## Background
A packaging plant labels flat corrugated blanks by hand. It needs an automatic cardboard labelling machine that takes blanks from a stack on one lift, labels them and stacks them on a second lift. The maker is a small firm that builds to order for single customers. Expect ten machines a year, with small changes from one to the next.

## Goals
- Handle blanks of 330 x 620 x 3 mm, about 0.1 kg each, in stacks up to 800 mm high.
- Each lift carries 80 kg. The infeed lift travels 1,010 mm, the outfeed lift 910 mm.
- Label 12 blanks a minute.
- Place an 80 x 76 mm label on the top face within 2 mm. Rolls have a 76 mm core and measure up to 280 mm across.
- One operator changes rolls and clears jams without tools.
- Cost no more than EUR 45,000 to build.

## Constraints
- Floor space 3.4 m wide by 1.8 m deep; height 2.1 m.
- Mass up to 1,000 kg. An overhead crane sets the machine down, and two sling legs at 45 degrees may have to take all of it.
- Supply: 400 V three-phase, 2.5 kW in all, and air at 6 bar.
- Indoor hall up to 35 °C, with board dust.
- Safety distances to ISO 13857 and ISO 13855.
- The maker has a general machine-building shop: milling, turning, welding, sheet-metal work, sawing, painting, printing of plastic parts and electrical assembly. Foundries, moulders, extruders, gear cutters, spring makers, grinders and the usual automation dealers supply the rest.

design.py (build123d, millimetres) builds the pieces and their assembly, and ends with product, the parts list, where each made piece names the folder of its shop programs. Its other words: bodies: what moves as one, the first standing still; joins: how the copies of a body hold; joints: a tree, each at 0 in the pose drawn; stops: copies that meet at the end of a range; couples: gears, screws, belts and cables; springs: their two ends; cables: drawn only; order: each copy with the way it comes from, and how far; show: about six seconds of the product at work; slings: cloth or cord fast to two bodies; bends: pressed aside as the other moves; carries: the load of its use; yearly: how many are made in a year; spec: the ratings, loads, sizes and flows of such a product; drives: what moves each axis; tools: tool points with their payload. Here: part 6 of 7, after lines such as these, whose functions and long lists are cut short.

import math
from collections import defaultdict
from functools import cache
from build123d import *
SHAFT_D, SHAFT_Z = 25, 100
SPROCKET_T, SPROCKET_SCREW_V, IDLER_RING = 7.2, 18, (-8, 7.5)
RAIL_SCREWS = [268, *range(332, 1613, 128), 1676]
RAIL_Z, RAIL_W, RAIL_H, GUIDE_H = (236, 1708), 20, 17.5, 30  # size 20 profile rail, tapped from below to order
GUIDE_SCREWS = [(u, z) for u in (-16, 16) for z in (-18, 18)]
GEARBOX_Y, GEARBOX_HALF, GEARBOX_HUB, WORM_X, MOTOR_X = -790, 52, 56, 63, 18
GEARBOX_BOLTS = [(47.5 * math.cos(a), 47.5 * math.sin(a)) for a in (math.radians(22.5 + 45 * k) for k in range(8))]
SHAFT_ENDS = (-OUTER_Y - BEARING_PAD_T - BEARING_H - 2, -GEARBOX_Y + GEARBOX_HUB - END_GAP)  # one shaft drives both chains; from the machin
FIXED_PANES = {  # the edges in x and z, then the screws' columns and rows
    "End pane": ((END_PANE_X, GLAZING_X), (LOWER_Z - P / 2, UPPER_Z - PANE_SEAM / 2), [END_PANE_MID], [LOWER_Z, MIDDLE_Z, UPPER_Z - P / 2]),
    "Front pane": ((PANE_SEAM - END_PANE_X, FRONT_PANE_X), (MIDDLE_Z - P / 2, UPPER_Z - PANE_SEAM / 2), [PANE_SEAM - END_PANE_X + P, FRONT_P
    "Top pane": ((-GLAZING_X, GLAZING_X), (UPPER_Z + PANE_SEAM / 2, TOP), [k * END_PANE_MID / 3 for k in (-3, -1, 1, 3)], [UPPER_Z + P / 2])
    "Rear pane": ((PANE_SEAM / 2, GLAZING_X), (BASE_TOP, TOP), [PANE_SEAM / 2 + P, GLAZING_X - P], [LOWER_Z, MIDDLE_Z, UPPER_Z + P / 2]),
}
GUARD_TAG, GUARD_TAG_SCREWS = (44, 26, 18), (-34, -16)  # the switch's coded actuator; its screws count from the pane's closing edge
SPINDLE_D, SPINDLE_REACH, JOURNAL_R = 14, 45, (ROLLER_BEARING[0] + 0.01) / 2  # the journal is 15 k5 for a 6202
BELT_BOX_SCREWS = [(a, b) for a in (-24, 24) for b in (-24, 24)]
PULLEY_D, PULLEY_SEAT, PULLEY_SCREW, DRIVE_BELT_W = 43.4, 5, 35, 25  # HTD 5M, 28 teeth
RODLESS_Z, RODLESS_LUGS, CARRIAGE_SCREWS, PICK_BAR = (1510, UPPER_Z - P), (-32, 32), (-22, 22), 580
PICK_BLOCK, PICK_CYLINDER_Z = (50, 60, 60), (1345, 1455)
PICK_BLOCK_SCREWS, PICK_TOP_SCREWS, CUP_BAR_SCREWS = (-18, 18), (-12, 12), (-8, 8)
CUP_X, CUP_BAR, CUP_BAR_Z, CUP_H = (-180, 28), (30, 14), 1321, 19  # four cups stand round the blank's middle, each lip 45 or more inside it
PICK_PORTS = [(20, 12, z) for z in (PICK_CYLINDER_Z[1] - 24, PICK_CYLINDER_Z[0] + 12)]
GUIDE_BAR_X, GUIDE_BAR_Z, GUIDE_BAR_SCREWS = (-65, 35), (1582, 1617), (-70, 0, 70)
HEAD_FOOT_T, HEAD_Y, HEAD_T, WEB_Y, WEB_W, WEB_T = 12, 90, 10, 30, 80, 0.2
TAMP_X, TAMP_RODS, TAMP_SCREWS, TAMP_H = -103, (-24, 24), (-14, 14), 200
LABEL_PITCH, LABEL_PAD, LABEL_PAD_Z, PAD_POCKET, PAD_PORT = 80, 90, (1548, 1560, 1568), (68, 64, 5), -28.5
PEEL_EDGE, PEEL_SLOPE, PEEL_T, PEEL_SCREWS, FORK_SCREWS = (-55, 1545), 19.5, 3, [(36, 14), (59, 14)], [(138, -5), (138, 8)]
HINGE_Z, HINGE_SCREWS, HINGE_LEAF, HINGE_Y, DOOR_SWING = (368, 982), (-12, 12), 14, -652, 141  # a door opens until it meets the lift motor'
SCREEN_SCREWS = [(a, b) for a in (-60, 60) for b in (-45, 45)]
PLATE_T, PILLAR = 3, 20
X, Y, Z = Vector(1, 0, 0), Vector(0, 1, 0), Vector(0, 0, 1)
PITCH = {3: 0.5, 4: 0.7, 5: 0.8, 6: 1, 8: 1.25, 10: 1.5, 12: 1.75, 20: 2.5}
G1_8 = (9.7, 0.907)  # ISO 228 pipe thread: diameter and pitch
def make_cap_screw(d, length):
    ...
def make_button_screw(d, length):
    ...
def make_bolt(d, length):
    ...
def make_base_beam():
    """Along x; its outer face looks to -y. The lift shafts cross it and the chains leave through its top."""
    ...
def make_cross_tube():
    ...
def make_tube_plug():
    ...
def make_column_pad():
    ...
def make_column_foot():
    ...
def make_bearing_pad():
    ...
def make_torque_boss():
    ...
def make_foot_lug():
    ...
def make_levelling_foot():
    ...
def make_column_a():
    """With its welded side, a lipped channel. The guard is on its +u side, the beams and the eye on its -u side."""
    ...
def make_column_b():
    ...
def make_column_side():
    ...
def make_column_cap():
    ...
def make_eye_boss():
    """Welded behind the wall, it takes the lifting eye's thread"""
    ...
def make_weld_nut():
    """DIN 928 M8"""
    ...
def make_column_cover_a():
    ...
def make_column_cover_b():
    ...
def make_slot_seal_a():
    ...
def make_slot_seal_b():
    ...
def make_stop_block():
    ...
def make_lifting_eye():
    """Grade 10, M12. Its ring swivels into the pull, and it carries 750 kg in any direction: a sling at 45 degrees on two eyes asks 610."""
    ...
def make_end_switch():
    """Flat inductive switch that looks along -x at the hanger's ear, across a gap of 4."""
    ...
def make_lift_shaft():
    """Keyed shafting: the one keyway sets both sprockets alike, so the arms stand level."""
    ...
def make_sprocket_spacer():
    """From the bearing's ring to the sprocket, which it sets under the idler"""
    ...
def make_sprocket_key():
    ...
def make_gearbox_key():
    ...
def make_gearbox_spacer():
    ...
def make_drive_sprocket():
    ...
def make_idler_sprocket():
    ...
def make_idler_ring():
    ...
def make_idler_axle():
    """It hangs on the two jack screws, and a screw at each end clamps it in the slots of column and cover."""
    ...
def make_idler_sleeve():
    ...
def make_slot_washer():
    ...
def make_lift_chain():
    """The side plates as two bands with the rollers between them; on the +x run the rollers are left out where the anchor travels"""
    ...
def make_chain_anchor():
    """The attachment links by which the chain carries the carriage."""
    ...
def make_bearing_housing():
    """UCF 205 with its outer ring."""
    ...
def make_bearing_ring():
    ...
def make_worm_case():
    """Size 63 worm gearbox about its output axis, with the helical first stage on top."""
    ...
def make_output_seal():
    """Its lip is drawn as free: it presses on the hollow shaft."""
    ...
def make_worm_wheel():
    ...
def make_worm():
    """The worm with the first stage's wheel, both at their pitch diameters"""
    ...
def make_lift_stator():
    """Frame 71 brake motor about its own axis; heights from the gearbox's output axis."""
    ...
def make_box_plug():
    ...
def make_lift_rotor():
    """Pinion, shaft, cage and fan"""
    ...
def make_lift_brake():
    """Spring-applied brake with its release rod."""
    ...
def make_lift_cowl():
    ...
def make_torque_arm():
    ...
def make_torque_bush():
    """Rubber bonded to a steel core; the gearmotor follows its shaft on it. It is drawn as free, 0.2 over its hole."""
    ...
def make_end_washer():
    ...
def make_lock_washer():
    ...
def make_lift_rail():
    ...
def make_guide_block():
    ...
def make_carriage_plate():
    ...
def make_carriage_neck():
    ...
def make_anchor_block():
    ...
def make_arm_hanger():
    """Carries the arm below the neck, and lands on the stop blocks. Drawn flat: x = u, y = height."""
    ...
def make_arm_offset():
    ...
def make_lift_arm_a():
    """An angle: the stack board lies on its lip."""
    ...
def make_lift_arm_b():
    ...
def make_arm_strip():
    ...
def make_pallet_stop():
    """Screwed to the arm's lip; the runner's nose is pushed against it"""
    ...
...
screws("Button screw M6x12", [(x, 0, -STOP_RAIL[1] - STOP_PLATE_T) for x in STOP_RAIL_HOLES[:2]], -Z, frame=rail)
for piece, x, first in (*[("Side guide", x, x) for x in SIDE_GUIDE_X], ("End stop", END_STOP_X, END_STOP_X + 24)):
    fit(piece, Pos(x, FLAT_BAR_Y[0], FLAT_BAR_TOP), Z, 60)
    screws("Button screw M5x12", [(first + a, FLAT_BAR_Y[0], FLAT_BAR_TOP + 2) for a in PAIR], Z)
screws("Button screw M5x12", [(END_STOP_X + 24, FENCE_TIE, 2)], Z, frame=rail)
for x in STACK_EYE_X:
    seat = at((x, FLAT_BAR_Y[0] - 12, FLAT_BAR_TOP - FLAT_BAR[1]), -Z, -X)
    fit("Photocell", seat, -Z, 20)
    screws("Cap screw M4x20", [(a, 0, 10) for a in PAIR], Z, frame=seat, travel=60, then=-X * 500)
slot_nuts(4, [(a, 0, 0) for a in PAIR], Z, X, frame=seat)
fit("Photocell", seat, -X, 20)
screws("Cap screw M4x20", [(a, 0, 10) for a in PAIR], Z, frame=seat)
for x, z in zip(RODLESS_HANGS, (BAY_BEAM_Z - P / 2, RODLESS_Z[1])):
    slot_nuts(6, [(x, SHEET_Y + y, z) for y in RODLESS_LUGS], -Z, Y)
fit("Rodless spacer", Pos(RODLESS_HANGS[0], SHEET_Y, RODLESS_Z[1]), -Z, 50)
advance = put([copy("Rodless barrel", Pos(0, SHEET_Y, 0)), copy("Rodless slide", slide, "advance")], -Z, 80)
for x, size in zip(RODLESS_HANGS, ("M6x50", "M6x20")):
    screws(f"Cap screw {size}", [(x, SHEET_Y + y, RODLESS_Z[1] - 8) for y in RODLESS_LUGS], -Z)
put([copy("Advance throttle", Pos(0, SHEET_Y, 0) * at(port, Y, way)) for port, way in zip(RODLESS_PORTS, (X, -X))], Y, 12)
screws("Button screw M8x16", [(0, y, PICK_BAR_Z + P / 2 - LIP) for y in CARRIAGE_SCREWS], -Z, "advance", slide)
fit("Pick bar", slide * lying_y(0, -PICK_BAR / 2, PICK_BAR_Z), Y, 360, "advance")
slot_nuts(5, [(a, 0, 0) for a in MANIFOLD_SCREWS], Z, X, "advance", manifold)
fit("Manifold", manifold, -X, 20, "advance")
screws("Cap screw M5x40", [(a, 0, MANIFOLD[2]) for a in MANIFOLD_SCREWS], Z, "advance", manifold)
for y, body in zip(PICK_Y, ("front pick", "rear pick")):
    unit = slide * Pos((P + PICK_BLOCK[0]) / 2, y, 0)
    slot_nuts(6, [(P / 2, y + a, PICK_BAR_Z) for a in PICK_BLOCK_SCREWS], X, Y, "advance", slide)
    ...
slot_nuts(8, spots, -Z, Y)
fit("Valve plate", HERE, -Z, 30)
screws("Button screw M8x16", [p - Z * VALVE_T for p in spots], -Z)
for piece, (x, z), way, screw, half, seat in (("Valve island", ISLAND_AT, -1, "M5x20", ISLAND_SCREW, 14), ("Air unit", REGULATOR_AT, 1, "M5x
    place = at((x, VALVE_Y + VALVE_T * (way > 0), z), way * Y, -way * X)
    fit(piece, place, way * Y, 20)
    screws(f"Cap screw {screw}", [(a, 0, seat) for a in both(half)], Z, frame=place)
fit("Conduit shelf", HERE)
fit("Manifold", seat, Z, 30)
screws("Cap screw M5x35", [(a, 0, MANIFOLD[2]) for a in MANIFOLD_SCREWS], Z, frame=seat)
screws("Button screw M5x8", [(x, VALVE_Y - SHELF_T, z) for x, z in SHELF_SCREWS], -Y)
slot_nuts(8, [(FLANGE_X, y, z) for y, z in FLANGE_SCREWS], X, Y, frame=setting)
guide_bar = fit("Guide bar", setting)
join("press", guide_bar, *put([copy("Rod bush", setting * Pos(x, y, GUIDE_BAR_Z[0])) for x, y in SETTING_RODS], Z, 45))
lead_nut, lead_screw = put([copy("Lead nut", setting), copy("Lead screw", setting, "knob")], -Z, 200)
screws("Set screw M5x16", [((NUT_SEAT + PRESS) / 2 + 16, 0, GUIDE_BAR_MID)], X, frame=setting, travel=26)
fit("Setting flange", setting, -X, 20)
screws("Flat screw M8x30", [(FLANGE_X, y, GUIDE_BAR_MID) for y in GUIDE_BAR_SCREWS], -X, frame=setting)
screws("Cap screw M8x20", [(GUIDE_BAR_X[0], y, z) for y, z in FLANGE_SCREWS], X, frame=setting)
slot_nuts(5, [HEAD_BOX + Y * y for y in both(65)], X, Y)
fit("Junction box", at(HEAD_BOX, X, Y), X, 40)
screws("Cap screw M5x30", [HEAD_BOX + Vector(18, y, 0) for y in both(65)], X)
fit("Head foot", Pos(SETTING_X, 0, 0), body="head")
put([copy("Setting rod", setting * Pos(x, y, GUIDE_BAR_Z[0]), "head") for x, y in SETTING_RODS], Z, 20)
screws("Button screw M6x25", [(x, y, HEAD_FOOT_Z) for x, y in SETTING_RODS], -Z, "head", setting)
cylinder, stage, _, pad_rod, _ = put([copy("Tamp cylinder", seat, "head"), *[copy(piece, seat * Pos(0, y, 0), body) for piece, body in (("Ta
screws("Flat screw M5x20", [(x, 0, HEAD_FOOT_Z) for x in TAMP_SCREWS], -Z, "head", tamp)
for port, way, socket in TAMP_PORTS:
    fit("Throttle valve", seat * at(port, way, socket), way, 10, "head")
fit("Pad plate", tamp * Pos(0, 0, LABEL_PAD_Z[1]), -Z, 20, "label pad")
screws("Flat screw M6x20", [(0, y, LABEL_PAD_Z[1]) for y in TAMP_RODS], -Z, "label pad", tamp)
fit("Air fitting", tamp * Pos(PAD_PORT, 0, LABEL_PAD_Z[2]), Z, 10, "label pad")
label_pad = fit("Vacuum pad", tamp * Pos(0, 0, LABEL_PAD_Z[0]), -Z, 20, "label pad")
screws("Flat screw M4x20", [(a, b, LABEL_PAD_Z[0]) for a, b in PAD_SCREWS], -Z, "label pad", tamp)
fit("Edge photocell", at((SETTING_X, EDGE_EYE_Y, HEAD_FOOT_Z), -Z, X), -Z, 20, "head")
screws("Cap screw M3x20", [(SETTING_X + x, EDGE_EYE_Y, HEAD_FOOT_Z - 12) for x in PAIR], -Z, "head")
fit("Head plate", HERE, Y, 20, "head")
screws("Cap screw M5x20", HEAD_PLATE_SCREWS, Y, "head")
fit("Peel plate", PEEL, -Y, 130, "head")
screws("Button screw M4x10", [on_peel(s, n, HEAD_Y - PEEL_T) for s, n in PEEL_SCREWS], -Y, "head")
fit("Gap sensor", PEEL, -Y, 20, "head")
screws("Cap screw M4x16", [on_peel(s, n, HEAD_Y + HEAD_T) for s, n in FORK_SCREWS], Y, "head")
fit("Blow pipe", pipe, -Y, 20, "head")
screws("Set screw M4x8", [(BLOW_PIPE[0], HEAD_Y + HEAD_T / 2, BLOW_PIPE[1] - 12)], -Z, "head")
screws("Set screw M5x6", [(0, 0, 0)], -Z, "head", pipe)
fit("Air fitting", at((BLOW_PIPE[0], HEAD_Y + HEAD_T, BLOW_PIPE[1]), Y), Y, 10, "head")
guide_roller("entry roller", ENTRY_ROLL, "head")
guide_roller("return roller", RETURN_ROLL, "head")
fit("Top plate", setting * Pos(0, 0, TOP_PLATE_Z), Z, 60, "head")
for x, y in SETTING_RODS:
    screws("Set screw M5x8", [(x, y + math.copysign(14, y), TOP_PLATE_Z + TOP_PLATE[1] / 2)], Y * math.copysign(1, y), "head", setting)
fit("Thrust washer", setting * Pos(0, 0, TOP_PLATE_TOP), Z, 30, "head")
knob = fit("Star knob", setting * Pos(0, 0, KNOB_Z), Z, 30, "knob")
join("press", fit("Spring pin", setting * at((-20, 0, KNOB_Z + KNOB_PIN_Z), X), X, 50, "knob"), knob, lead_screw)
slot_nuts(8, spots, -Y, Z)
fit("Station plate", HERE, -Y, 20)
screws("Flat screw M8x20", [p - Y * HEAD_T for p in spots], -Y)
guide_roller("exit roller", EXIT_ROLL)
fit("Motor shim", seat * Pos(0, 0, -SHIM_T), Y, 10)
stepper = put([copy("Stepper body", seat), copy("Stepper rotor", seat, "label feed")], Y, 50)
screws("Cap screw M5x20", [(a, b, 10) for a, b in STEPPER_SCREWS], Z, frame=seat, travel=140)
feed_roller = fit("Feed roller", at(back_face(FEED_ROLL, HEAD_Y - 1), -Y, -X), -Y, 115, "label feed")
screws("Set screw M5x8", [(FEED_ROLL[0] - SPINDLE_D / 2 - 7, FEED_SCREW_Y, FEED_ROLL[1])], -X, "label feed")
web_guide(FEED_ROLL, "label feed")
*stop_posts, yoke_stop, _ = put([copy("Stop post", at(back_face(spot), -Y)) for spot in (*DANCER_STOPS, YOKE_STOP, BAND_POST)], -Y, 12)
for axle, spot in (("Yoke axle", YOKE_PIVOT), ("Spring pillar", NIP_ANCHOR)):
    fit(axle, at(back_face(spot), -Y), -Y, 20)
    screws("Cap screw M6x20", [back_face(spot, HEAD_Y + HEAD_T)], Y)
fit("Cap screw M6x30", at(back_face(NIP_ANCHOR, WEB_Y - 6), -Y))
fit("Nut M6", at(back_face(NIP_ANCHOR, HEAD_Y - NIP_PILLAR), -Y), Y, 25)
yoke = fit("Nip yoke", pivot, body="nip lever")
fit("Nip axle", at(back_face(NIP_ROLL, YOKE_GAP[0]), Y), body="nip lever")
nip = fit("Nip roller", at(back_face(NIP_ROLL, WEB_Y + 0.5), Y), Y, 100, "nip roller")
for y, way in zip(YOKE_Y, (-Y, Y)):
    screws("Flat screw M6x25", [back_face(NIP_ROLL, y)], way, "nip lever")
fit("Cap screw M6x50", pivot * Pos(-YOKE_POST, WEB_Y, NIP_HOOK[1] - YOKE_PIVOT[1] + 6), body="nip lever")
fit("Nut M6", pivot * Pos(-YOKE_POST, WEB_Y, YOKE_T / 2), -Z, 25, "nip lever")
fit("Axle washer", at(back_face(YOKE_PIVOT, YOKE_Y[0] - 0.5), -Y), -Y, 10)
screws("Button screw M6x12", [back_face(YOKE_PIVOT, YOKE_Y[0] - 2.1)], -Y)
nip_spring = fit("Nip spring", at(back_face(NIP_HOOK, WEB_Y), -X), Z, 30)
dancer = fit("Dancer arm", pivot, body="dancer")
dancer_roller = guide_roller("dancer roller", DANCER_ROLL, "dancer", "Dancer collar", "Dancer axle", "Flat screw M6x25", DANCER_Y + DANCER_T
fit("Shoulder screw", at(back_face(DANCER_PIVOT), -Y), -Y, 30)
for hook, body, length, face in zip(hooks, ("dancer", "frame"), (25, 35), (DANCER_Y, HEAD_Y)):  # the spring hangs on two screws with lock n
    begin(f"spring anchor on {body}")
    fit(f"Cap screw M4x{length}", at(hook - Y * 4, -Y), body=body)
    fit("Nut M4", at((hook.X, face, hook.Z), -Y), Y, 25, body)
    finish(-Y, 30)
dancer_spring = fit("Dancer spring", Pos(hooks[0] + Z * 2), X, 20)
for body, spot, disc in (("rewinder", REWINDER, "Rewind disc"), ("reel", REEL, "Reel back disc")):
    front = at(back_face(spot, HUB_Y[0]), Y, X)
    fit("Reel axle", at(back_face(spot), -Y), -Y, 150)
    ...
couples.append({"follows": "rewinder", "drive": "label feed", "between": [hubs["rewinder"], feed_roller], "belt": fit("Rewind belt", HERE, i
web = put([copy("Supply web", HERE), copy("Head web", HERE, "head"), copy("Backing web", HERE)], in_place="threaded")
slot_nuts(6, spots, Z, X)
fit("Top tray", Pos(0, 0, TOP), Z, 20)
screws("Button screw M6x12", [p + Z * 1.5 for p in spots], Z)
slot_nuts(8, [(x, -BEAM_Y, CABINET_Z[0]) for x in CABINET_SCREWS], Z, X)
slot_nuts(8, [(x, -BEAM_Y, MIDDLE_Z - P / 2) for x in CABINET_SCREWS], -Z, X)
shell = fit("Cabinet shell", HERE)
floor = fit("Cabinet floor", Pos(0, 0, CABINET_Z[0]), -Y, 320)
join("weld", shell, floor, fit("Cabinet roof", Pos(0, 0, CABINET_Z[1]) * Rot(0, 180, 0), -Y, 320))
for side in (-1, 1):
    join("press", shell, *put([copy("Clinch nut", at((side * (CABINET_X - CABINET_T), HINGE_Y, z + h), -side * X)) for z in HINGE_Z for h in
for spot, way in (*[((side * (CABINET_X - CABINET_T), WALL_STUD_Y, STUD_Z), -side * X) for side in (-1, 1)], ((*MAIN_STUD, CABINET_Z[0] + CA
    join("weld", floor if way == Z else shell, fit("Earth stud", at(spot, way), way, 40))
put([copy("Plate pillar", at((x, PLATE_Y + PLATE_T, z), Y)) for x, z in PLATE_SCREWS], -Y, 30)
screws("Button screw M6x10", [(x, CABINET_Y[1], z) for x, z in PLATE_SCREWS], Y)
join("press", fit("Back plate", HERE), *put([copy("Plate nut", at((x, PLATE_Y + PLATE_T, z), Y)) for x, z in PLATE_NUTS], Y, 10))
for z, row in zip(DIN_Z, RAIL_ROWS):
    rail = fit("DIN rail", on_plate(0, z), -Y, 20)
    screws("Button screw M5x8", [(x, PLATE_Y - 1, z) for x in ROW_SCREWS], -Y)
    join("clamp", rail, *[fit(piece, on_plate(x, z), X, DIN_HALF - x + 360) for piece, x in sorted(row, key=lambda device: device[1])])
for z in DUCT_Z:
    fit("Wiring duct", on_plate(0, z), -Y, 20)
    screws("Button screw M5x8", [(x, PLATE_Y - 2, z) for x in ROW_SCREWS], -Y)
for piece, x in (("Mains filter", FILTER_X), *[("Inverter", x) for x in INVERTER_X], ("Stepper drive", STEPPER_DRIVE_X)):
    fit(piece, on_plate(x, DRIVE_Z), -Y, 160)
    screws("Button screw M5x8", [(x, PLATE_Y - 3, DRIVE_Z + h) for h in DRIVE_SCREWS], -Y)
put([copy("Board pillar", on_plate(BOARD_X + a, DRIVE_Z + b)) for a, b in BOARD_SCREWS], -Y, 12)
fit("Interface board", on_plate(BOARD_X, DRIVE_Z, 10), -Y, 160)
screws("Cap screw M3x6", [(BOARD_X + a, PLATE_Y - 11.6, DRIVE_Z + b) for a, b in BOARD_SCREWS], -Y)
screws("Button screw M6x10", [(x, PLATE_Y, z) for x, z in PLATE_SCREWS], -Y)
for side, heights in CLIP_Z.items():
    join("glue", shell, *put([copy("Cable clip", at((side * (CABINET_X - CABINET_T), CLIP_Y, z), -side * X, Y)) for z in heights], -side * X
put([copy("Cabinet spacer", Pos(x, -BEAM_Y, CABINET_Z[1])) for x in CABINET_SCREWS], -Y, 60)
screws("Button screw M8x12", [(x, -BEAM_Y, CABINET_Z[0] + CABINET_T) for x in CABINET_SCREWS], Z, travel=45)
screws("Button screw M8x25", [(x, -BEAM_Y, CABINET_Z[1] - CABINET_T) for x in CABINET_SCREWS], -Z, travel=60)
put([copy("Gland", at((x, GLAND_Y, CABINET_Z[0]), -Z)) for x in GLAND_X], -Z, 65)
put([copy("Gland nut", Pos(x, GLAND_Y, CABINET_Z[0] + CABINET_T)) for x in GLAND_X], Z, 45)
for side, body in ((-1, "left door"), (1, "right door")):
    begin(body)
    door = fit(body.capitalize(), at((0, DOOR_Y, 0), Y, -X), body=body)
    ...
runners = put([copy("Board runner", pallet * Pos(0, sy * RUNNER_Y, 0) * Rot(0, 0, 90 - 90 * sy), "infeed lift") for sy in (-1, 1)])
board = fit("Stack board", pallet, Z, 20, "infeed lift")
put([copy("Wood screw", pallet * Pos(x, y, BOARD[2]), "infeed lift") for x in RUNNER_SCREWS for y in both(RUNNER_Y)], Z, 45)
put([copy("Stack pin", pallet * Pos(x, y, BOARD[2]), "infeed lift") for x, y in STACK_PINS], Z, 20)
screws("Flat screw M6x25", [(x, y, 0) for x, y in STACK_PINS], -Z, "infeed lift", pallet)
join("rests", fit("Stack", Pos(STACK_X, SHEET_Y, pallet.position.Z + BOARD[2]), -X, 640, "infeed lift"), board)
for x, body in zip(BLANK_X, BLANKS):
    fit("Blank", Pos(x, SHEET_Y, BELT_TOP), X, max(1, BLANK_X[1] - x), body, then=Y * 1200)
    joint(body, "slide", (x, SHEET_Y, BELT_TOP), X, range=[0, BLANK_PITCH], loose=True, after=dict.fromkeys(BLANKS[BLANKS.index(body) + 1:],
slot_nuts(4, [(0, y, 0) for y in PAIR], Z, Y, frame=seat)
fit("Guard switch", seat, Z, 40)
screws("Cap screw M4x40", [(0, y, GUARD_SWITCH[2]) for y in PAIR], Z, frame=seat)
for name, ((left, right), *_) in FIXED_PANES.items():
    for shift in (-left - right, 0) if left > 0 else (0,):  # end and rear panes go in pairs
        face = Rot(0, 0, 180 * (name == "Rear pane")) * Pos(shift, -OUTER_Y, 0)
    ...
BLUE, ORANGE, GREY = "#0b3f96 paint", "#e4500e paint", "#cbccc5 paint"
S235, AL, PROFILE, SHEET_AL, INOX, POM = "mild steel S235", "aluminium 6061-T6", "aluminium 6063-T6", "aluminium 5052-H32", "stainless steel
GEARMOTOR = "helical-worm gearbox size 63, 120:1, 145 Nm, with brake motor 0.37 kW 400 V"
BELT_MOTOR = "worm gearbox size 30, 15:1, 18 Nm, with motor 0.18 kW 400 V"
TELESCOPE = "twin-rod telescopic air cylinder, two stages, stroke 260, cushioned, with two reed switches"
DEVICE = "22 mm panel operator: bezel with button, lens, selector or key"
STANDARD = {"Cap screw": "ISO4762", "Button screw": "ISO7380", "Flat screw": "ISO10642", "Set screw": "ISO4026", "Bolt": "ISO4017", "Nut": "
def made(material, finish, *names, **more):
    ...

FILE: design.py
def bought(name, finish, material, grams=None, threads=(), **more):
    return {"bought": name, "finish": finish, "material": material, **({"grams": grams} if grams else {}), **({"threads": list(threads)} if threads else {}), **more}


def thread(d, points, way, length, male=False, pitch=None):
    return [{"male": male, "d": d, "pitch": pitch or PITCH[d], "from": Vector(p), "to": Vector(p) + way * length} for p in points]


pieces = {
    **made(S235, BLUE, "Base beam", "Cross tube", "Column pad", "Bearing pad", "Torque boss", "Foot lug", "Column A", "Column B", "Column side", "Column foot", "Column cap", "Eye boss", "Column cover A", "Column cover B"),
    **made(S235, "black paint", "Arm hanger"),
    **made(S235, ORANGE, "Arm offset", "Lift arm A", "Lift arm B"),
    **made(S235, "zinc steel", "Carriage plate", "Carriage neck", "Anchor block", "Torque arm", "Idler sleeve", "Sprocket spacer", "Gearbox spacer", "Pallet stop"),
    **made(S235, "blackened steel", "End washer"),
    **made("steel C45", "blackened steel", "Idler axle"),
    "Lift shaft": bought("keyed shafting 25 h9 with a DIN 6885 keyway all along, cut to length and tapped M8", "steel", "steel C45", threads=thread(8, [(0, 0, SHAFT_ENDS[1])], -Z, 18)),
    **made(POM, "white plastic", "Arm strip"),
    **made(POM, "black plastic", "Stop block"),
    "Tube plug": bought("ribbed plug for 150 x 150 x 5 tube", "#0b3f96 plastic", "LDPE"),
    "Weld nut": bought("square weld nut DIN 928 M8", "steel", "steel", threads=thread(8, [(0, 0, 0)], Z, 6.5)),
    "Lock washer": bought("wedge-lock washer pair M8", "zinc steel", "steel"),
    **{f"Slot seal {k}": bought("self-adhesive slit rubber strip 46 x 1.5", "black rubber", "rubber EPDM", flexible=True) for k in "AB"},
    "Levelling foot": bought("levelling foot M20, base 100", "zinc steel", "steel", threads=thread(20, [(0, 0, 32)], Z, 168, True)),
    "Lifting eye": bought("swivel eye bolt M12, grade 10, 750 kg in any direction", "zinc steel", "steel", threads=thread(12, [(0, 0, 0)], -Z, 20, True)),
    "End switch": bought("flat inductive proximity switch 24 V, range 6", "black plastic", "PBT-GF30", 40),
    "Slot washer": bought("large washer ISO 7093 M8", "zinc steel", "steel"),
    "Torque bush": bought("rubber bush 26 x 12 on a steel core, bore 10", "black rubber", "rubber NBR", 15),
    "Sprocket key": bought("parallel key DIN 6885 8 x 7 x 32", "steel", "steel C45"),
    "Gearbox key": bought("parallel key DIN 6885 8 x 7, cut to 111", "steel", "steel C45"),
    "Drive sprocket": bought("sprocket 08B-1, 17 teeth, keyed bore 25", "blackened steel", "steel C45", threads=thread(8, [(0, SPROCKET_SCREW_V, 15.8)], Z, 10)),
    "Idler sprocket": bought("idler sprocket 08B-1, 17 teeth, on a sealed ball bearing, bore 20", "blackened steel", "steel"),
    "Idler ring": bought("idler sprocket 08B-1, 17 teeth, on a sealed ball bearing, bore 20", "steel", "steel"),
    "Lift chain": bought("roller chain 08B-1, 282 links, with attachment links", "blackened steel", "steel", 2500),
    "Chain anchor": bought("roller chain 08B-1, 282 links, with attachment links", "blackened steel", "steel", 70),
    "Bearing housing": bought("flange ball bearing UCF 205, sealed", "#24402f paint", "cast iron"),
    "Bearing ring": bought("flange ball bearing UCF 205, sealed", "steel", "steel", threads=thread(6, [(SHAFT_D / 2, 0, 31.5)], X, 4.4)),
    "Lift rail": bought("linear guide size 20: profile rail with sealed ball blocks", "steel", "steel", threads=thread(6, [(0, 0, z) for z in RAIL_SCREWS], Y, 10)),
    "Guide block": bought("linear guide size 20: profile rail with sealed ball blocks", "steel", "steel", 300, thread(5, [(u, GUIDE_H, z) for u, z in GUIDE_SCREWS], -Y, 7)),
    "Worm case": bought(GEARMOTOR, "#9a9ea1 paint", "aluminium", 5200, [t for s in (-1, 1) for t in thread(8, [(x, s * GEARBOX_HALF, z) for x, z in GEARBOX_BOLTS], -s * Y, 16)]),
    "Worm wheel": bought(GEARMOTOR, "blackened steel", "bronze", 2100),
    "Worm": bought(GEARMOTOR, "steel", "steel", 1000),
    "Output seal": bought(GEARMOTOR, "black rubber", "rubber NBR", 25),
    "Lift stator": bought(GEARMOTOR, "aluminium", "aluminium", 5000),
    "Lift rotor": bought(GEARMOTOR, "steel", "steel", 2200),
    "Lift brake": bought(GEARMOTOR, "zinc steel", "steel", 1500),
    "Lift cowl": bought(GEARMOTOR, BLUE, "steel", 450),
    "Box plug": bought(GEARMOTOR, "black plastic", "PA6", 8),
    **made(PROFILE, "aluminium", "Lower beam", "Middle beam", "Upper beam", "Tall post", "Bearer", "Cross beam", "Station beam", "Station post", "Head beam", "Inner post", "Outer post", "Bottom rail", "Top rail",
           "Stacker beam", "Stacker post", "Stacker tie", "Front stay", "Rear stay", "Table rail", "Table member", "Table post", "Table stay", "Pick bar"),
    **made(AL, "aluminium", "Stacker bar", "Stop rail", "Deck", "Bearing block", "Tension plate", "Encoder plate", "Motor plate", "Cover spacer", "Rodless spacer", "Pick block", "Cup bar"),
    **made(S235, "zinc steel", "Roller tube", "Idler end", "Drive end", "Nozzle arm"),
    **made(INOX, "stainless steel", "Side guide", "End stop", "Stop plate"),
    **made("steel DC01", "#0d4fb8 paint", "Belt cover"),
    **made("steel DC01", "#ddd9d4 paint", "Top tray"),
    **made("steel DC01", "black paint", "Valve plate", "Conduit shelf"),
    **made("PC", "clear", "Pane", *FIXED_PANES, "Sliding pane"),
    **made("PVC", "#0a8ad0 plastic", "Trunking", "Trunking lid"),
    **made("plywood", "beech", "Stack board"),
    **made("HDPE", "white plastic", "Board runner"),
    **made("stainless steel 303", "stainless steel", "Stack pin"),
    "Wood screw": {"bought": "WOOD 4x40", "finish": "zinc steel"},
    "Air nozzle": bought("flat-jet air nozzle with push-in port for 6 tube", "aluminium", "aluminium"),
    "Gusset": bought("die-cast gusset 90 x 90 for 45 profile", "#b9b9b4 paint", "aluminium"),
    "Corner bracket": bought("die-cast corner bracket 43 x 43 for 45 profile", "#b9b9b4 paint", "aluminium"),
    "Pane gasket": bought("glazing strip for a 6 pane in slot 10", "grey rubber", "rubber EPDM"),
    "Pane track": bought("clip-in slide profile for a 6 pane in slot 10", "light grey plastic", "PP"),
    "Guard switch": bought("coded RFID safety door switch with a holding magnet, two safe outputs, 24 V, range 10", "dark grey plastic", "PBT-GF30", 60),
    "Guard tag": bought("coded RFID tag with a holding magnet and two M4 brass inserts", "dark grey plastic", "PBT-GF30", 35, thread(4, [(x, 0, 0) for x in GUARD_TAG_SCREWS], Z, 8)),
    "Light curtain": bought("slim safety light curtain type 4, 14 mm resolution, 24 V, field 1600 high", "#14182a paint", "aluminium", 1000),
    "Stack barrier": bought("retro-reflective light barrier, on with light, 24 V", "black plastic", "PBT-GF30", 25),
    "Reflector": bought("prism reflector 50 x 40", "red plastic", "PMMA", 12),
    "Photocell": bought("photocell with background suppression, 24 V", "black plastic", "PBT-GF30", 40),
    "Junction box": bought("sensor junction box, 8 x M12, 24 V", "black plastic", "PA6", 180),
    "Table belt": bought("endless PVC conveyor belt 700 x 3340 x 2 with two guide ribs", "#2b2622 rubber", "rubber", 5200, inside="#1d6b50 rubber"),
    "Drive belt": bought("toothed belt 370-5M-25", "black rubber", "rubber CR"),
    "Pulley": bought("toothed pulley 28-5M-25, keyed bore 14", "zinc steel", "steel", threads=thread(5, [(0, SPINDLE_D / 2 + 2.3, PULLEY_SCREW)], Y, 7.7)),
    "Pulley key": bought("parallel key DIN 6885 5 x 5 x 25", "steel", "steel C45"),
    "Roller bearing inner": {"bought": "BEARING 6202"},
    "Roller bearing outer": {"bought": "BEARING 6202"},
    "Belt gearbox": bought(BELT_MOTOR, "#9a9ea1 paint", "aluminium", 900, thread(6, [(a, 0, b) for a, b in BELT_BOX_SCREWS], Y, 10)),
    "Belt wheel": bought(BELT_MOTOR, "steel", "steel", 350),
    "Belt stator": bought(BELT_MOTOR, BLUE, "aluminium", 3200),
    "Belt rotor": bought(BELT_MOTOR, "steel", "steel", 1300),
    "Encoder body": bought("hollow-shaft encoder, 1000 pulses, 24 V", "black plastic", "aluminium", 120),
    "Encoder ring": bought("hollow-shaft encoder, 1000 pulses, 24 V", "steel", "steel", 50, thread(4, [(0, SPINDLE_D / 2, 29)], Y, 5)),
    "Blank": bought("corrugated blank 330 x 620 x 3", "#cdbb9c paint", "card", 95, prop=True),
    "Stack": bought("stack of 15 corrugated blanks", "#cdbb9c paint", "card", 1425, prop=True),
    "Rodless barrel": bought("guided rodless air cylinder 25 x 500, cushioned, with two reed switches", "aluminium", "aluminium", 2100, thread(G1_8[0], RODLESS_PORTS, -Y, 8, pitch=G1_8[1])),
    "Rodless slide": bought("guided rodless air cylinder 25 x 500, cushioned, with two reed switches", "aluminium", "aluminium", 450, thread(8, [(0, y, RODLESS_Z[0] - 15) for y in CARRIAGE_SCREWS], Z, 14)),
    "Pick cylinder": bought("twin-rod air cylinder 2 x 20 x 80, cushioned, with two reed switches", "aluminium", "aluminium", 620,
                            thread(6, [(x, 0, PICK_CYLINDER_Z[1]) for x in PICK_TOP_SCREWS], -Z, 14) + thread(5, PICK_PORTS, -X, 6)),
    "Pick rods": bought("twin-rod air cylinder 2 x 20 x 80, cushioned, with two reed switches", "steel", "steel", 240, thread(5, [(x, 0, CUP_BAR_Z + CUP_BAR[1]) for x in CUP_BAR_SCREWS], Z, 10)),
    "Suction cup": bought("bellows suction cup 30, 45 Shore A, M5", "black rubber", "rubber NBR", 8, thread(5, [(0, 0, 0)], Z, 6, True)),
    "Air fitting": bought("push-in fitting M5 for 4 tube", "nickel", "brass", 4, thread(5, [(0, 0, 0)], -Z, 4, True)),
    "Throttle valve": bought("one-way throttle valve M5, meter-out, for 4 tube", "nickel", "brass", 9, thread(5, [(0, 0, 0)], -Z, 3.5, True)),
    "Advance throttle": bought("one-way throttle valve G1/8, meter-out, for 6 tube", "nickel", "brass", 22, thread(G1_8[0], [(0, 0, 0)], -Z, 6.7, True, G1_8[1])),
    "Manifold": bought("distributor block with a conduit gland, push-in ports for air tubes and sockets for sensor leads", "aluminium", "aluminium", 200),
    "Valve island": bought("valve island, three 5/2 and four 3/2 valves, each with one coil 24 V 1 W and a return spring, and 16 sensor sockets", "black plastic", "aluminium", 850),
    "Ejector": bought("vacuum ejector 1.5, 70 l/min, 85 kPa, with silencer and vacuum switch", "aluminium", "aluminium", 70),
    "Air unit": bought("filter regulator G1/4 with pressure switch and 24 V soft-start and dump valve", "grey plastic", "aluminium", 520),
    **made(AL, "aluminium", "Setting flange", "Guide bar", "Top plate", "Head foot", "Head plate", "Pad plate", "Dancer arm", "Feed roller", "Nip yoke"),
    **made(AL, "black paint", "Station plate"),
    **made(SHEET_AL, "aluminium", "Motor shim"),
    **made(SHEET_AL, "dark grey paint", "Reel back disc", "Reel front disc", "Rewind disc"),
    **made("stainless steel 303", "stainless steel", "Setting rod", "Roller axle", "Dancer axle", "Nip axle", "Yoke axle", "Reel axle", "Spring pillar"),
    **made(INOX, "stainless steel", "Peel plate", "Blow pipe", "Web guide"),
    **made("stainless spring steel 301", "stainless steel", "Rewind clasp", flexible=True),
    **made(POM, "white plastic", "Vacuum pad", "Guide roller", "Guide collar", "Dancer collar"),
    **made(POM, "black plastic", "Reel hub"),
    **made("spring steel", "steel", "Nip spring", "Dancer spring"),
    "Rod bush": bought("plain bush 12 x 14 x 35, PTFE lined", "bronze", "bronze"),
    "Lead nut": bought("lead screw Tr16 x 4 with flanged bronze nut", "bronze", "bronze"),
    "Lead screw": bought("lead screw Tr16 x 4 with flanged bronze nut", "blackened steel", "steel C45"),
    "Star knob": bought("star knob 70 with a steel bush, bore 10, cross-drilled", "black plastic", "PA6-GF30", 90),
    "Thrust washer": bought("thrust washer 10 x 20 x 2", "bronze", "bronze"),
    "Spring pin": bought("spring pin ISO 8752 3 x 40", "blackened steel", "spring steel"),
    "Tamp cylinder": bought(TELESCOPE, "#55524c paint", "aluminium", 1100, thread(5, [(x, 0, 0) for x in TAMP_SCREWS], Z, 12) + [t for port, way, _ in TAMP_PORTS for t in thread(5, [port], -way, 6)]),
    "Tamp stage": bought(TELESCOPE, "steel", "steel", 260),
    "Tamp rods": bought(TELESCOPE, "steel", "steel", 200, thread(6, [(0, 0, LABEL_PAD_Z[2] - GUIDE_BAR_Z[0])], Z, 14)),
    "Edge photocell": bought("miniature diffuse photocell, 24 V", "black plastic", "PBT-GF30", 15),
    "Gap sensor": bought("label gap fork sensor, 24 V", "red plastic", "PA6-GF30", 45, thread(4, [(s, HEAD_Y, n) for s, n in FORK_SCREWS], -Y, 9)),
    "Axle washer": bought("large washer ISO 7093 M6", "zinc steel", "steel"),
    "Nip roller": bought("rubber pressure roller 20 x 78 on plain bearings, bore 10", "black rubber", "rubber NBR", 40),
    "Stepper body": bought("stepper motor NEMA 34, 6.6 Nm, 5.8 A", "black paint", "steel", 2600),
    "Stepper rotor": bought("stepper motor NEMA 34, 6.6 Nm, 5.8 A", "steel", "steel", 1200),
    "Core ring": bought("self-adhesive foam ring 100 x 78 x 4", "dark grey foam", "PU foam"),
    "Thumb screw": bought("knurled thumb screw M6 x 16, head 16", "stainless steel", "stainless steel", threads=thread(6, [(0, 0, 0)], -Z, 16, True)),
    "Brake band": bought("TPU flat belting 8 x 1 on a polyester ply, with a welded eye", "green rubber", "TPU", flexible=True),
    "Rewind belt": bought("elastic flat belt 8 x 1", "green rubber", "TPU"),
    "Shoulder screw": bought("shoulder screw ISO 7379 8 x 16, M6", "blackened steel", "steel", threads=thread(6, [(0, 0, 0)], -Z, 9.5, True)),
    "Stop post": bought("stop pin 10 x 14, M6, hexagon socket", "blackened steel", "steel", threads=thread(6, [(0, 0, 0)], -Z, 8, True)),
    "Label roll": bought("roll of labels 80 x 76 on a 76 core, wound labels out", "#8f8a80 paint", "card", 4200, prop=True),
    **{name: bought("label web, 80 wide", "white paint", "paper", prop=True, flexible=True) for name in ("Supply web", "Head web", "Backing web")},
    **made("steel DC01", GREY, "Cabinet shell", "Cabinet floor", "Cabinet roof", "Left door", "Right door", "Door strip"),
    **made("galvanised steel DX51D", "zinc steel", "Back plate"),
    **made(POM, "white plastic", "Cabinet spacer"),
    **made(SHEET_AL, "aluminium", "Rating plate"),
    **made(INOX, "stainless steel", "Lock cam"),
    **made("FR4", "green plastic", "Interface board"),
    "Clinch nut": {"bought": "CLINCH M4"},
    "Plate nut": {"bought": "CLINCH M5"},
    "Earth stud": bought("earthing weld stud M6 with nut, lock washer and ring lug", "zinc steel", "steel"),
    "Door seal": bought("self-adhesive soft foam seal 20 x 28", "dark grey foam", "PU foam"),
    "Hinge frame leaf": bought("cabinet hinge, opening 180 degrees", "#8d8c86 paint", "zinc"),
    "Hinge door leaf": bought("cabinet hinge, opening 180 degrees", "#8d8c86 paint", "zinc", threads=thread(4, [(-HINGE_LEAF, 0, h) for h in HINGE_SCREWS], -Y, 5.2)),
    "Bezel": bought(DEVICE, "chrome", "zinc", 35, thread(22, [(0, 0, 0)], -Z, 22, True, 1)),
    **{name: bought(DEVICE, finish, "PC", 6) for name, finish in (("Clear lens", "#d8d8d4 plastic"), ("Red lens", "#b80f14 plastic"), ("Blue button", "#0f5cc8 plastic"), ("Green button", "#0b6b3c plastic"), ("Red button", "#c81420 plastic"),
                                                                 ("Black button", "black plastic"), ("Mushroom", "#b01c20 plastic"), ("Selector", "black plastic"), ("Switch key", "nickel"))},
    "Key ring": bought("split ring 25", "nickel", "steel"),
    "Spare key": bought("spare key for the key switch", "nickel", "brass"),
    "Contact block": bought("fixing ring with contact or lamp block, 24 V 3 A", "dark grey plastic", "PA6 V0", 35, thread(22, [(0, 0, 0)], -Z, 24, pitch=1)),
    "Legend plate": bought("legend holder 30 x 50 with insert", "black plastic", "ABS"),
    "Legend insert": bought("legend holder 30 x 50 with insert", "white plastic", "ABS"),
    "Stop disc": bought("emergency stop disc 60", "#f2d50f plastic", "ABS"),
    "Isolator plate": bought("lockable isolator handle, 22 mm fixing", "#e6d622 plastic", "PA6", 45, thread(22, [(0, 0, 0)], -Z, 22, True, 1)),
    "Isolator handle": bought("lockable isolator handle, 22 mm fixing", "#b8281e plastic", "PA6", 30),
    "Isolator switch": bought("main isolator switch, 3 poles, 400 V 25 A", "grey plastic", "PA6 V0", 180, thread(22, [(0, 0, 0)], -Z, 24, pitch=1)),
    "Lock housing": bought("quarter-turn lock, double bit", "black plastic", "PA6-GF30", 12, thread(22, [(0, 0, 0)], -Z, 18, True, 1.5)),
    "Lock insert": bought("quarter-turn lock, double bit", "chrome", "zinc", 30, thread(5, [(0, 0, -LOCK_DEPTH - 2.8)], Z, 11.8)),
    "Lock nut": bought("lock nut M22 x 1.5", "zinc steel", "steel", threads=thread(22, [(0, 0, 0)], -Z, 5, pitch=1.5)),
    "Touch panel": bought("touch panel 5 inch, 24 V 6 W", "#4b5255 plastic", "PC-ABS V0", 380, thread(3, [(a, b, 0) for a, b in SCREEN_SCREWS], Z, 5)),
    "Cable clip": bought("self-adhesive stand-off cable clip", "white plastic", "PA6"),
    "Gland": bought("cable gland M20 x 1.5", "grey plastic", "PA6", threads=thread(20, [(0, 0, 0)], -Z, 10, True, 1.5)),
    "Gland nut": bought("gland nut M20 x 1.5", "grey plastic", "PA6", threads=thread(20, [(0, 0, 0)], Z, 6, pitch=1.5)),
    "Plate pillar": bought("hexagon pillar M6 x 20", "zinc steel", "steel", threads=thread(6, [(0, 0, 0)], Z, PILLAR)),
    "Board pillar": bought("hexagon pillar M3 x 10, male and female", "nickel", "brass", threads=thread(3, [(0, 0, 0)], -Z, 6, True) + thread(3, [(0, 0, 10)], -Z, 7)),
    "DIN rail": bought("top-hat rail EN 60715 35 x 7.5", "zinc steel", "steel"),
    "Wiring duct": bought("slotted wiring duct 40 x 60", "grey plastic", "PVC"),
    "Breaker": bought("circuit breaker, 3 poles, 400 V C6, with rail clip", "white plastic", "PA6 V0", 360),
    "Contactor": bought("safety contactor, 3 poles, 400 V 9 A, coil 24 V, with rail clip", "dark grey plastic", "PA6 V0", 480),
    "Safety relay": bought("safety relay, two channels, 24 V, with rail clip", "yellow plastic", "PA6 V0", 200),
    "Fuse module": bought("electronic circuit breaker 24 V, four branches of 2 A, with rail clip", "light grey plastic", "PA6 V0", 160),
    "Control supply": bought("power supply 400 V to 24 V 10 A, with rail clip", "aluminium", "aluminium", 1000),
    "Stepper supply": bought("power supply 400 V to 48 V 10 A, with rail clip", "aluminium", "aluminium", 1600),
    "PLC": bought("PLC, 40 inputs and 24 outputs, 24 V, with rail clip", "dark grey plastic", "PC-ABS V0", 750),
    "Brake relay": bought("brake relay, 230 V 6 A, coil 24 V, with rail clip", "orange plastic", "PA6 V0", 70),
    "Terminal row": bought("row of 56 terminals 2.5 mm2, with earth terminals, each with rail clip", "grey plastic", "PA6 V0", 950),
    "Inverter": bought("inverter 400 V 0.55 kW 1.9 A, with safe torque off", "light grey plastic", "PC-ABS V0", 1200),
    "Stepper drive": bought("stepper drive 48 V 7 A", "steel", "aluminium", 600),
    "Mains filter": bought("mains filter, three-phase, 400 V 10 A", "zinc steel", "steel", 700),
    **{f"Slot nut M{d}": bought(f"hammer nut M{d} for slot 10", "zinc steel", "steel", threads=thread(d, [(0, 0, -1.5)], -Z, 8.5)) for d in (4, 5, 6, 8)},

    **{name: {"bought": f"{STANDARD[kind]} {size}", "finish": "zinc steel"} for name in places for kind, _, size in [name.rpartition(" ")] if kind in STANDARD},
}

if __name__ == "__main__":
    assembly = Compound(children=[
        *copies("Base beam", make_base_beam()),  # Base beam
        *copies("Cross tube", make_cross_tube()),  # Cross tube
        *copies("Earth stud", make_earth_stud()),  # Earth stud
        *copies("Column pad", make_column_pad()),  # Column pad
        *copies("Bearing pad", make_bearing_pad()),  # Bearing pad
        *copies("Foot lug", make_foot_lug()),  # Foot lug
        *copies("Torque boss", make_torque_boss()),  # Torque boss
        *copies("Levelling foot", make_levelling_foot()),  # Levelling foot
        *copies("Drive sprocket", make_drive_sprocket()),  # Drive sprocket
        *copies("Lift shaft", make_lift_shaft()),  # Lift shaft
        *copies("Sprocket key", make_sprocket_key()),  # Sprocket key
        *copies("Sprocket spacer", make_sprocket_spacer()),  # Sprocket spacer
        *copies("Bearing housing", make_bearing_housing()),  # Bearing housing
        *copies("Bearing ring", make_bearing_ring()),  # Bearing ring
        *copies("Tube plug", make_tube_plug()),  # Tube plug
        *copies("Column B", make_column_b()),  # Column B
        *copies("Weld nut", make_weld_nut()),  # Weld nut
        *copies("Column side", make_column_side()),  # Column side
        *copies("Eye boss", make_eye_boss()),  # Eye boss
        *copies("Column foot", make_column_foot()),  # Column foot
        *copies("Column cap", make_column_cap()),  # Column cap
        *copies("Lift rail", make_lift_rail()),  # Lift rail
        *copies("Guide block", make_guide_block()),  # Guide block
        *copies("Carriage plate", make_carriage_plate()),  # Carriage plate
        *copies("Carriage neck", make_carriage_neck()),  # Carriage neck
        *copies("Anchor block", make_anchor_block()),  # Anchor block
        *copies("Idler axle", make_idler_axle()),  # Idler axle
        *copies("Idler sleeve", make_idler_sleeve()),  # Idler sleeve
        *copies("Slot washer", make_slot_washer()),  # Slot washer
        *copies("Idler sprocket", make_idler_sprocket()),  # Idler sprocket
        *copies("Idler ring", make_idler_ring()),  # Idler ring
        *copies("Lift chain", make_lift_chain()),  # Lift chain
        *copies("Chain anchor", make_chain_anchor()),  # Chain anchor
        *copies("Column cover A", make_column_cover_a()),  # Column cover A
        *copies("Slot seal A", make_slot_seal_a()),  # Slot seal A
        *copies("Stop block", make_stop_block()),  # Stop block
        *copies("Lift arm B", make_lift_arm_b()),  # Lift arm B
        *copies("Arm offset", make_arm_offset()),  # Arm offset
        *copies("Arm hanger", make_arm_hanger()),  # Arm hanger
        *copies("Arm strip", make_arm_strip()),  # Arm strip
        *copies("Pallet stop", make_pallet_stop()),  # Pallet stop
        *copies("Column A", make_column_a()),  # Column A
        *copies("End switch", make_end_switch()),  # End switch
        *copies("Lift arm A", make_lift_arm_a()),  # Lift arm A
        *copies("Column cover B", make_column_cover_b()),  # Column cover B
        *copies("Slot seal B", make_slot_seal_b()),  # Slot seal B
        *copies("Gearbox spacer", make_gearbox_spacer()),  # Gearbox spacer
        *copies("Gearbox key", make_gearbox_key()),  # Gearbox key
        *copies("Worm wheel", make_worm_wheel()),  # Worm wheel
        *copies("Worm", make_worm()),  # Worm
        *copies("Lift stator", make_lift_stator()),  # Lift stator
        *copies("Lift rotor", make_lift_rotor()),  # Lift rotor
        *copies("Worm case", make_worm_case()),  # Worm case
        *copies("Lift brake", make_lift_brake()),  # Lift brake
        *copies("Lift cowl", make_lift_cowl()),  # Lift cowl
        *copies("Box plug", make_box_plug()),  # Box plug
        *copies("Output seal", make_output_seal()),  # Output seal
        *copies("Torque arm", make_torque_arm()),  # Torque arm
        *copies("Torque bush", make_torque_bush()),  # Torque bush
        *copies("End washer", make_end_washer()),  # End washer
        *copies("Lock washer", make_lock_washer()),  # Lock washer
        *copies("Lower beam", make_lower_beam()),  # Lower beam
        *copies("Middle beam", make_middle_beam()),  # Middle beam
        *copies("Tall post", make_tall_post()),  # Tall post
        *copies("Table stay", make_table_stay()),  # Table stay
        *copies("Gusset", make_gusset()),  # Gusset
        *copies("Bearer", make_bearer()),  # Bearer
        *copies("Corner bracket", make_corner_bracket()),  # Corner bracket
        *copies("Trunking", make_trunking()),  # Trunking
        *copies("Axle washer", make_axle_washer()),  # Axle washer
        *copies("Trunking lid", make_trunking_lid()),  # Trunking lid
        *copies("Junction box", make_junction_box()),  # Junction box
        *copies("Nozzle arm", make_nozzle_arm()),  # Nozzle arm
        *copies("Air nozzle", make_air_nozzle()),  # Air nozzle
        *copies("Table rail", make_table_rail()),  # Table rail
        *copies("Table member", make_table_member()),  # Table member
        *copies("Deck", make_deck()),  # Deck
        *copies("Roller tube", make_roller_tube()),  # Roller tube
        *copies("Idler end", make_idler_end()),  # Idler end
        *copies("Roller bearing inner", make_roller_bearing_inner()),  # Roller bearing inner
        *copies("Roller bearing outer", make_roller_bearing_outer()),  # Roller bearing outer
        *copies("Bearing block", make_bearing_block()),  # Bearing block
        *copies("Drive end", make_drive_end()),  # Drive end
        *copies("Table belt", make_table_belt()),  # Table belt
        *copies("Tension plate", make_tension_plate()),  # Tension plate
        *copies("Motor plate", make_motor_plate()),  # Motor plate
        *copies("Encoder plate", make_encoder_plate()),  # Encoder plate
        *copies("Encoder body", make_encoder_body()),  # Encoder body
        *copies("Encoder ring", make_encoder_ring()),  # Encoder ring
        *copies("Belt gearbox", make_belt_gearbox()),  # Belt gearbox
        *copies("Belt wheel", make_belt_wheel()),  # Belt wheel
        *copies("Belt stator", make_belt_stator()),  # Belt stator
        *copies("Belt rotor", make_belt_rotor()),  # Belt rotor
        *copies("Pulley key", make_pulley_key()),  # Pulley key
        *copies("Pulley", make_pulley()),  # Pulley
        *copies("Drive belt", make_drive_belt()),  # Drive belt
        *copies("Cover spacer", make_cover_spacer()),  # Cover spacer
        *copies("Belt cover", make_belt_cover()),  # Belt cover
        *copies("Table post", make_table_post()),  # Table post
        *copies("Upper beam", make_upper_beam()),  # Upper beam
        *copies("Cross beam", make_cross_beam()),  # Cross beam
        *copies("Head beam", make_head_beam()),  # Head beam
        *copies("Lifting eye", make_lifting_eye()),  # Lifting eye
        *copies("Inner post", make_inner_post()),  # Inner post
        *copies("Bottom rail", make_bottom_rail()),  # Bottom rail
        *copies("Pane", make_pane()),  # Pane
        *copies("Pane gasket", make_pane_gasket()),  # Pane gasket
        *copies("End pane", make_end_pane()),  # End pane
        *copies("Front pane", make_front_pane()),  # Front pane
        *copies("Top pane", make_top_pane()),  # Top pane
        *copies("Rear pane", make_rear_pane()),  # Rear pane
        *copies("Sliding pane", make_sliding_pane()),  # Sliding pane
        *copies("Pane track", make_pane_track()),  # Pane track
        *copies("Guard switch", make_guard_switch()),  # Guard switch
        *copies("Guard tag", make_guard_tag()),  # Guard tag
        *copies("Outer post", make_outer_post()),  # Outer post
        *copies("Top rail", make_top_rail()),  # Top rail
        *copies("Reflector", make_reflector()),  # Reflector
        *copies("Light curtain", make_light_curtain()),  # Light curtain
        *copies("Stack barrier", make_stack_barrier()),  # Stack barrier
        *copies("Front stay", make_front_stay()),  # Front stay
        *copies("Rear stay", make_rear_stay()),  # Rear stay
        *copies("Station beam", make_station_beam()),  # Station beam
        *copies("Station post", make_station_post()),  # Station post
        *copies("Stacker beam", make_stacker_beam()),  # Stacker beam
        *copies("Stacker post", make_stacker_post()),  # Stacker post
        *copies("Stacker tie", make_stacker_tie()),  # Stacker tie
        *copies("Stacker bar", make_stacker_bar()),  # Stacker bar
        *copies("Stop rail", make_stop_rail()),  # Stop rail
        *copies("Stop plate", make_stop_plate()),  # Stop plate
        *copies("Side guide", make_side_guide()),  # Side guide
        *copies("End stop", make_end_stop()),  # End stop
        *copies("Photocell", make_photocell()),  # Photocell
        *copies("Rodless spacer", make_rodless_spacer()),  # Rodless spacer
        *copies("Rodless barrel", make_rodless_barrel()),  # Rodless barrel
        *copies("Rodless slide", make_rodless_slide()),  # Rodless slide
        *copies("Advance throttle", make_advance_throttle()),  # Advance throttle
        *copies("Pick bar", make_pick_bar()),  # Pick bar
        *copies("Manifold", make_manifold()),  # Manifold
        *copies("Pick cylinder", make_pick_cylinder()),  # Pick cylinder
        *copies("Pick rods", make_pick_rods()),  # Pick rods
        *copies("Pick block", make_pick_block()),  # Pick block
        *copies("Throttle valve", make_throttle_valve()),  # Throttle valve
        *copies("Cup bar", make_cup_bar()),  # Cup bar
        *copies("Suction cup", make_suction_cup()),  # Suction cup
        *copies("Air fitting", make_air_fitting()),  # Air fitting
        *copies("Valve plate", make_valve_plate()),  # Valve plate
        *copies("Valve island", make_valve_island()),  # Valve island
        *copies("Air unit", make_air_unit()),  # Air unit
        *copies("Ejector", make_ejector()),  # Ejector
        *copies("Conduit shelf", make_conduit_shelf()),  # Conduit shelf
        *copies("Guide bar", make_guide_bar()),  # Guide bar
        *copies("Rod bush", make_rod_bush()),  # Rod bush
        *copies("Lead nut", make_lead_nut()),  # Lead nut
        *copies("Lead screw", make_lead_screw()),  # Lead screw
        *copies("Setting flange", make_setting_flange()),  # Setting flange
        *copies("Head foot", make_head_foot()),  # Head foot

        *copies("Setting rod", make_setting_rod()),  # Setting rod
        *copies("Tamp cylinder", make_tamp_cylinder()),  # Tamp cylinder
        *copies("Tamp stage", make_tamp_stage()),  # Tamp stage
        *copies("Tamp rods", make_tamp_rods()),  # Tamp rods
        *copies("Pad plate", make_pad_plate()),  # Pad plate
        *copies("Vacuum pad", make_vacuum_pad()),  # Vacuum pad
        *copies("Edge photocell", make_edge_photocell()),  # Edge photocell
        *copies("Head plate", make_head_plate()),  # Head plate
        *copies("Peel plate", make_peel_plate()),  # Peel plate
        *copies("Gap sensor", make_gap_sensor()),  # Gap sensor
        *copies("Blow pipe", make_blow_pipe()),  # Blow pipe
        *copies("Roller axle", make_roller_axle()),  # Roller axle
        *copies("Guide collar", make_guide_collar()),  # Guide collar
        *copies("Guide roller", make_guide_roller()),  # Guide roller
        *copies("Web guide", make_web_guide()),  # Web guide
        *copies("Top plate", make_top_plate()),  # Top plate
        *copies("Thrust washer", make_thrust_washer()),  # Thrust washer
        *copies("Star knob", make_star_knob()),  # Star knob
        *copies("Spring pin", make_spring_pin()),  # Spring pin
        *copies("Station plate", make_station_plate()),  # Station plate
        *copies("Motor shim", make_motor_shim()),  # Motor shim
        *copies("Stepper body", make_stepper_body()),  # Stepper body
        *copies("Stepper rotor", make_stepper_rotor()),  # Stepper rotor
        *copies("Feed roller", make_feed_roller()),  # Feed roller
        *copies("Stop post", make_stop_post()),  # Stop post
        *copies("Yoke axle", make_yoke_axle()),  # Yoke axle
        *copies("Spring pillar", make_spring_pillar()),  # Spring pillar
        *copies("Nip yoke", make_nip_yoke()),  # Nip yoke
        *copies("Nip axle", make_nip_axle()),  # Nip axle
        *copies("Nip roller", make_nip_roller()),  # Nip roller
        *copies("Nip spring", make_nip_spring()),  # Nip spring
        *copies("Dancer arm", make_dancer_arm()),  # Dancer arm
        *copies("Dancer axle", make_dancer_axle()),  # Dancer axle
        *copies("Dancer collar", make_dancer_collar()),  # Dancer collar
        *copies("Shoulder screw", make_shoulder_screw()),  # Shoulder screw
        *copies("Dancer spring", make_dancer_spring()),  # Dancer spring
        *copies("Reel axle", make_reel_axle()),  # Reel axle
        *copies("Reel hub", make_reel_hub()),  # Reel hub
        *copies("Rewind disc", make_rewind_disc()),  # Rewind disc
        *copies("Rewind clasp", make_rewind_clasp()),  # Rewind clasp
        *copies("Reel back disc", make_reel_back_disc()),  # Reel back disc
        *copies("Brake band", make_brake_band()),  # Brake band
        *copies("Label roll", make_label_roll()),  # Label roll
        *copies("Reel front disc", make_reel_front_disc()),  # Reel front disc
        *copies("Core ring", make_core_ring()),  # Core ring
        *copies("Thumb screw", make_thumb_screw()),  # Thumb screw
        *copies("Rewind belt", make_rewind_belt()),  # Rewind belt
        *copies("Supply web", make_supply_web()),  # Supply web
        *copies("Head web", make_head_web()),  # Head web
        *copies("Backing web", make_backing_web()),  # Backing web
        *copies("Top tray", make_top_tray()),  # Top tray
        *copies("Cabinet shell", make_cabinet_shell()),  # Cabinet shell
        *copies("Cabinet floor", make_cabinet_floor()),  # Cabinet floor
        *copies("Cabinet roof", make_cabinet_roof()),  # Cabinet roof
        *copies("Clinch nut", make_clinch_nut()),  # Clinch nut
        *copies("Plate pillar", make_plate_pillar()),  # Plate pillar
        *copies("Back plate", make_back_plate()),  # Back plate
        *copies("Plate nut", make_plate_nut()),  # Plate nut
        *copies("DIN rail", make_din_rail()),  # DIN rail
        *copies("Breaker", make_breaker()),  # Breaker
        *copies("Contactor", make_contactor()),  # Contactor
        *copies("Safety relay", make_safety_relay()),  # Safety relay
        *copies("Fuse module", make_fuse_module()),  # Fuse module
        *copies("Control supply", make_control_supply()),  # Control supply
        *copies("Stepper supply", make_stepper_supply()),  # Stepper supply
        *copies("PLC", make_plc()),  # PLC
        *copies("Terminal row", make_terminal_row()),  # Terminal row
        *copies("Brake relay", make_brake_relay()),  # Brake relay
        *copies("Wiring duct", make_wiring_duct()),  # Wiring duct
        *copies("Mains filter", make_mains_filter()),  # Mains filter
        *copies("Inverter", make_inverter()),  # Inverter
        *copies("Stepper drive", make_stepper_drive()),  # Stepper drive
        *copies("Board pillar", make_board_pillar()),  # Board pillar
        *copies("Interface board", make_interface_board()),  # Interface board
        *copies("Cable clip", make_cable_clip()),  # Cable clip
        *copies("Cabinet spacer", make_cabinet_spacer()),  # Cabinet spacer
        *copies("Gland", make_gland()),  # Gland
        *copies("Gland nut", make_gland_nut()),  # Gland nut
        *copies("Left door", make_left_door()),  # Left door
        *copies("Legend plate", make_legend_plate()),  # Legend plate
        *copies("Legend insert", make_legend_insert()),  # Legend insert
        *copies("Bezel", make_bezel()),  # Bezel
        *copies("Clear lens", make_lamp_lens()),  # Clear lens
        *copies("Contact block", make_contact_block()),  # Contact block
        *copies("Blue button", make_button()),  # Blue button
        *copies("Stop disc", make_stop_disc()),  # Stop disc
        *copies("Mushroom", make_mushroom()),  # Mushroom
        *copies("Green button", make_button()),  # Green button
        *copies("Selector", make_selector()),  # Selector
        *copies("Red lens", make_lamp_lens()),  # Red lens
        *copies("Switch key", make_switch_key()),  # Switch key
        *copies("Red button", make_button()),  # Red button
        *copies("Black button", make_button()),  # Black button
        *copies("Spare key", make_spare_key()),  # Spare key
        *copies("Key ring", make_key_ring()),  # Key ring
        *copies("Isolator plate", make_isolator_plate()),  # Isolator plate
        *copies("Isolator handle", make_isolator_handle()),  # Isolator handle
        *copies("Isolator switch", make_isolator_switch()),  # Isolator switch
        *copies("Rating plate", make_rating_plate()),  # Rating plate
        *copies("Lock housing", make_lock_housing()),  # Lock housing
        *copies("Lock insert", make_lock_insert()),  # Lock insert
        *copies("Lock nut", make_lock_nut()),  # Lock nut
        *copies("Hinge frame leaf", make_hinge_frame_leaf()),  # Hinge frame leaf
        *copies("Hinge door leaf", make_hinge_door_leaf()),  # Hinge door leaf
        *copies("Door seal", make_door_seal()),  # Door seal
        *copies("Lock cam", make_lock_cam()),  # Lock cam
        *copies("Right door", make_right_door()),  # Right door
        *copies("Door strip", make_door_strip()),  # Door strip
        *copies("Touch panel", make_touch_panel()),  # Touch panel
        *copies("Board runner", make_board_runner()),  # Board runner
        *copies("Stack board", make_stack_board()),  # Stack board
        *copies("Wood screw", make_wood_screw()),  # Wood screw
        *copies("Stack pin", make_stack_pin()),  # Stack pin
        *copies("Stack", make_stack()),  # Stack
        *copies("Blank", make_blank()),  # Blank
        *copies("Bolt M6x16", make_bolt(6, 16)),  # Bolt M6x16
        *copies("Bolt M8x16", make_bolt(8, 16)),  # Bolt M8x16
        *copies("Bolt M8x60", make_bolt(8, 60)),  # Bolt M8x60
        *copies("Bolt M10x25", make_bolt(10, 25)),  # Bolt M10x25
        *copies("Bolt M10x30", make_bolt(10, 30)),  # Bolt M10x30
        *copies("Button screw M4x6", make_button_screw(4, 6)),  # Button screw M4x6
        *copies("Button screw M4x10", make_button_screw(4, 10)),  # Button screw M4x10
        *copies("Button screw M4x12", make_button_screw(4, 12)),  # Button screw M4x12
        *copies("Button screw M5x8", make_button_screw(5, 8)),  # Button screw M5x8
        *copies("Button screw M5x10", make_button_screw(5, 10)),  # Button screw M5x10
        *copies("Button screw M5x12", make_button_screw(5, 12)),  # Button screw M5x12
        *copies("Button screw M5x16", make_button_screw(5, 16)),  # Button screw M5x16
        *copies("Button screw M5x20", make_button_screw(5, 20)),  # Button screw M5x20
        *copies("Button screw M5x55", make_button_screw(5, 55)),  # Button screw M5x55
        *copies("Button screw M6x10", make_button_screw(6, 10)),  # Button screw M6x10
        *copies("Button screw M6x12", make_button_screw(6, 12)),  # Button screw M6x12
        *copies("Button screw M6x16", make_button_screw(6, 16)),  # Button screw M6x16
        *copies("Button screw M6x25", make_button_screw(6, 25)),  # Button screw M6x25
        *copies("Button screw M8x12", make_button_screw(8, 12)),  # Button screw M8x12
        *copies("Button screw M8x16", make_button_screw(8, 16)),  # Button screw M8x16
        *copies("Button screw M8x20", make_button_screw(8, 20)),  # Button screw M8x20
        *copies("Button screw M8x25", make_button_screw(8, 25)),  # Button screw M8x25
        *copies("Button screw M10x20", make_button_screw(10, 20)),  # Button screw M10x20
        *copies("Cap screw M3x6", make_cap_screw(3, 6)),  # Cap screw M3x6
        *copies("Cap screw M3x20", make_cap_screw(3, 20)),  # Cap screw M3x20
        *copies("Cap screw M4x16", make_cap_screw(4, 16)),  # Cap screw M4x16
        *copies("Cap screw M4x18", make_cap_screw(4, 18)),  # Cap screw M4x18
        *copies("Cap screw M4x20", make_cap_screw(4, 20)),  # Cap screw M4x20
        *copies("Cap screw M4x25", make_cap_screw(4, 25)),  # Cap screw M4x25
        *copies("Cap screw M4x35", make_cap_screw(4, 35)),  # Cap screw M4x35
        *copies("Cap screw M4x40", make_cap_screw(4, 40)),  # Cap screw M4x40
        *copies("Cap screw M5x10", make_cap_screw(5, 10)),  # Cap screw M5x10
        *copies("Cap screw M5x18", make_cap_screw(5, 18)),  # Cap screw M5x18
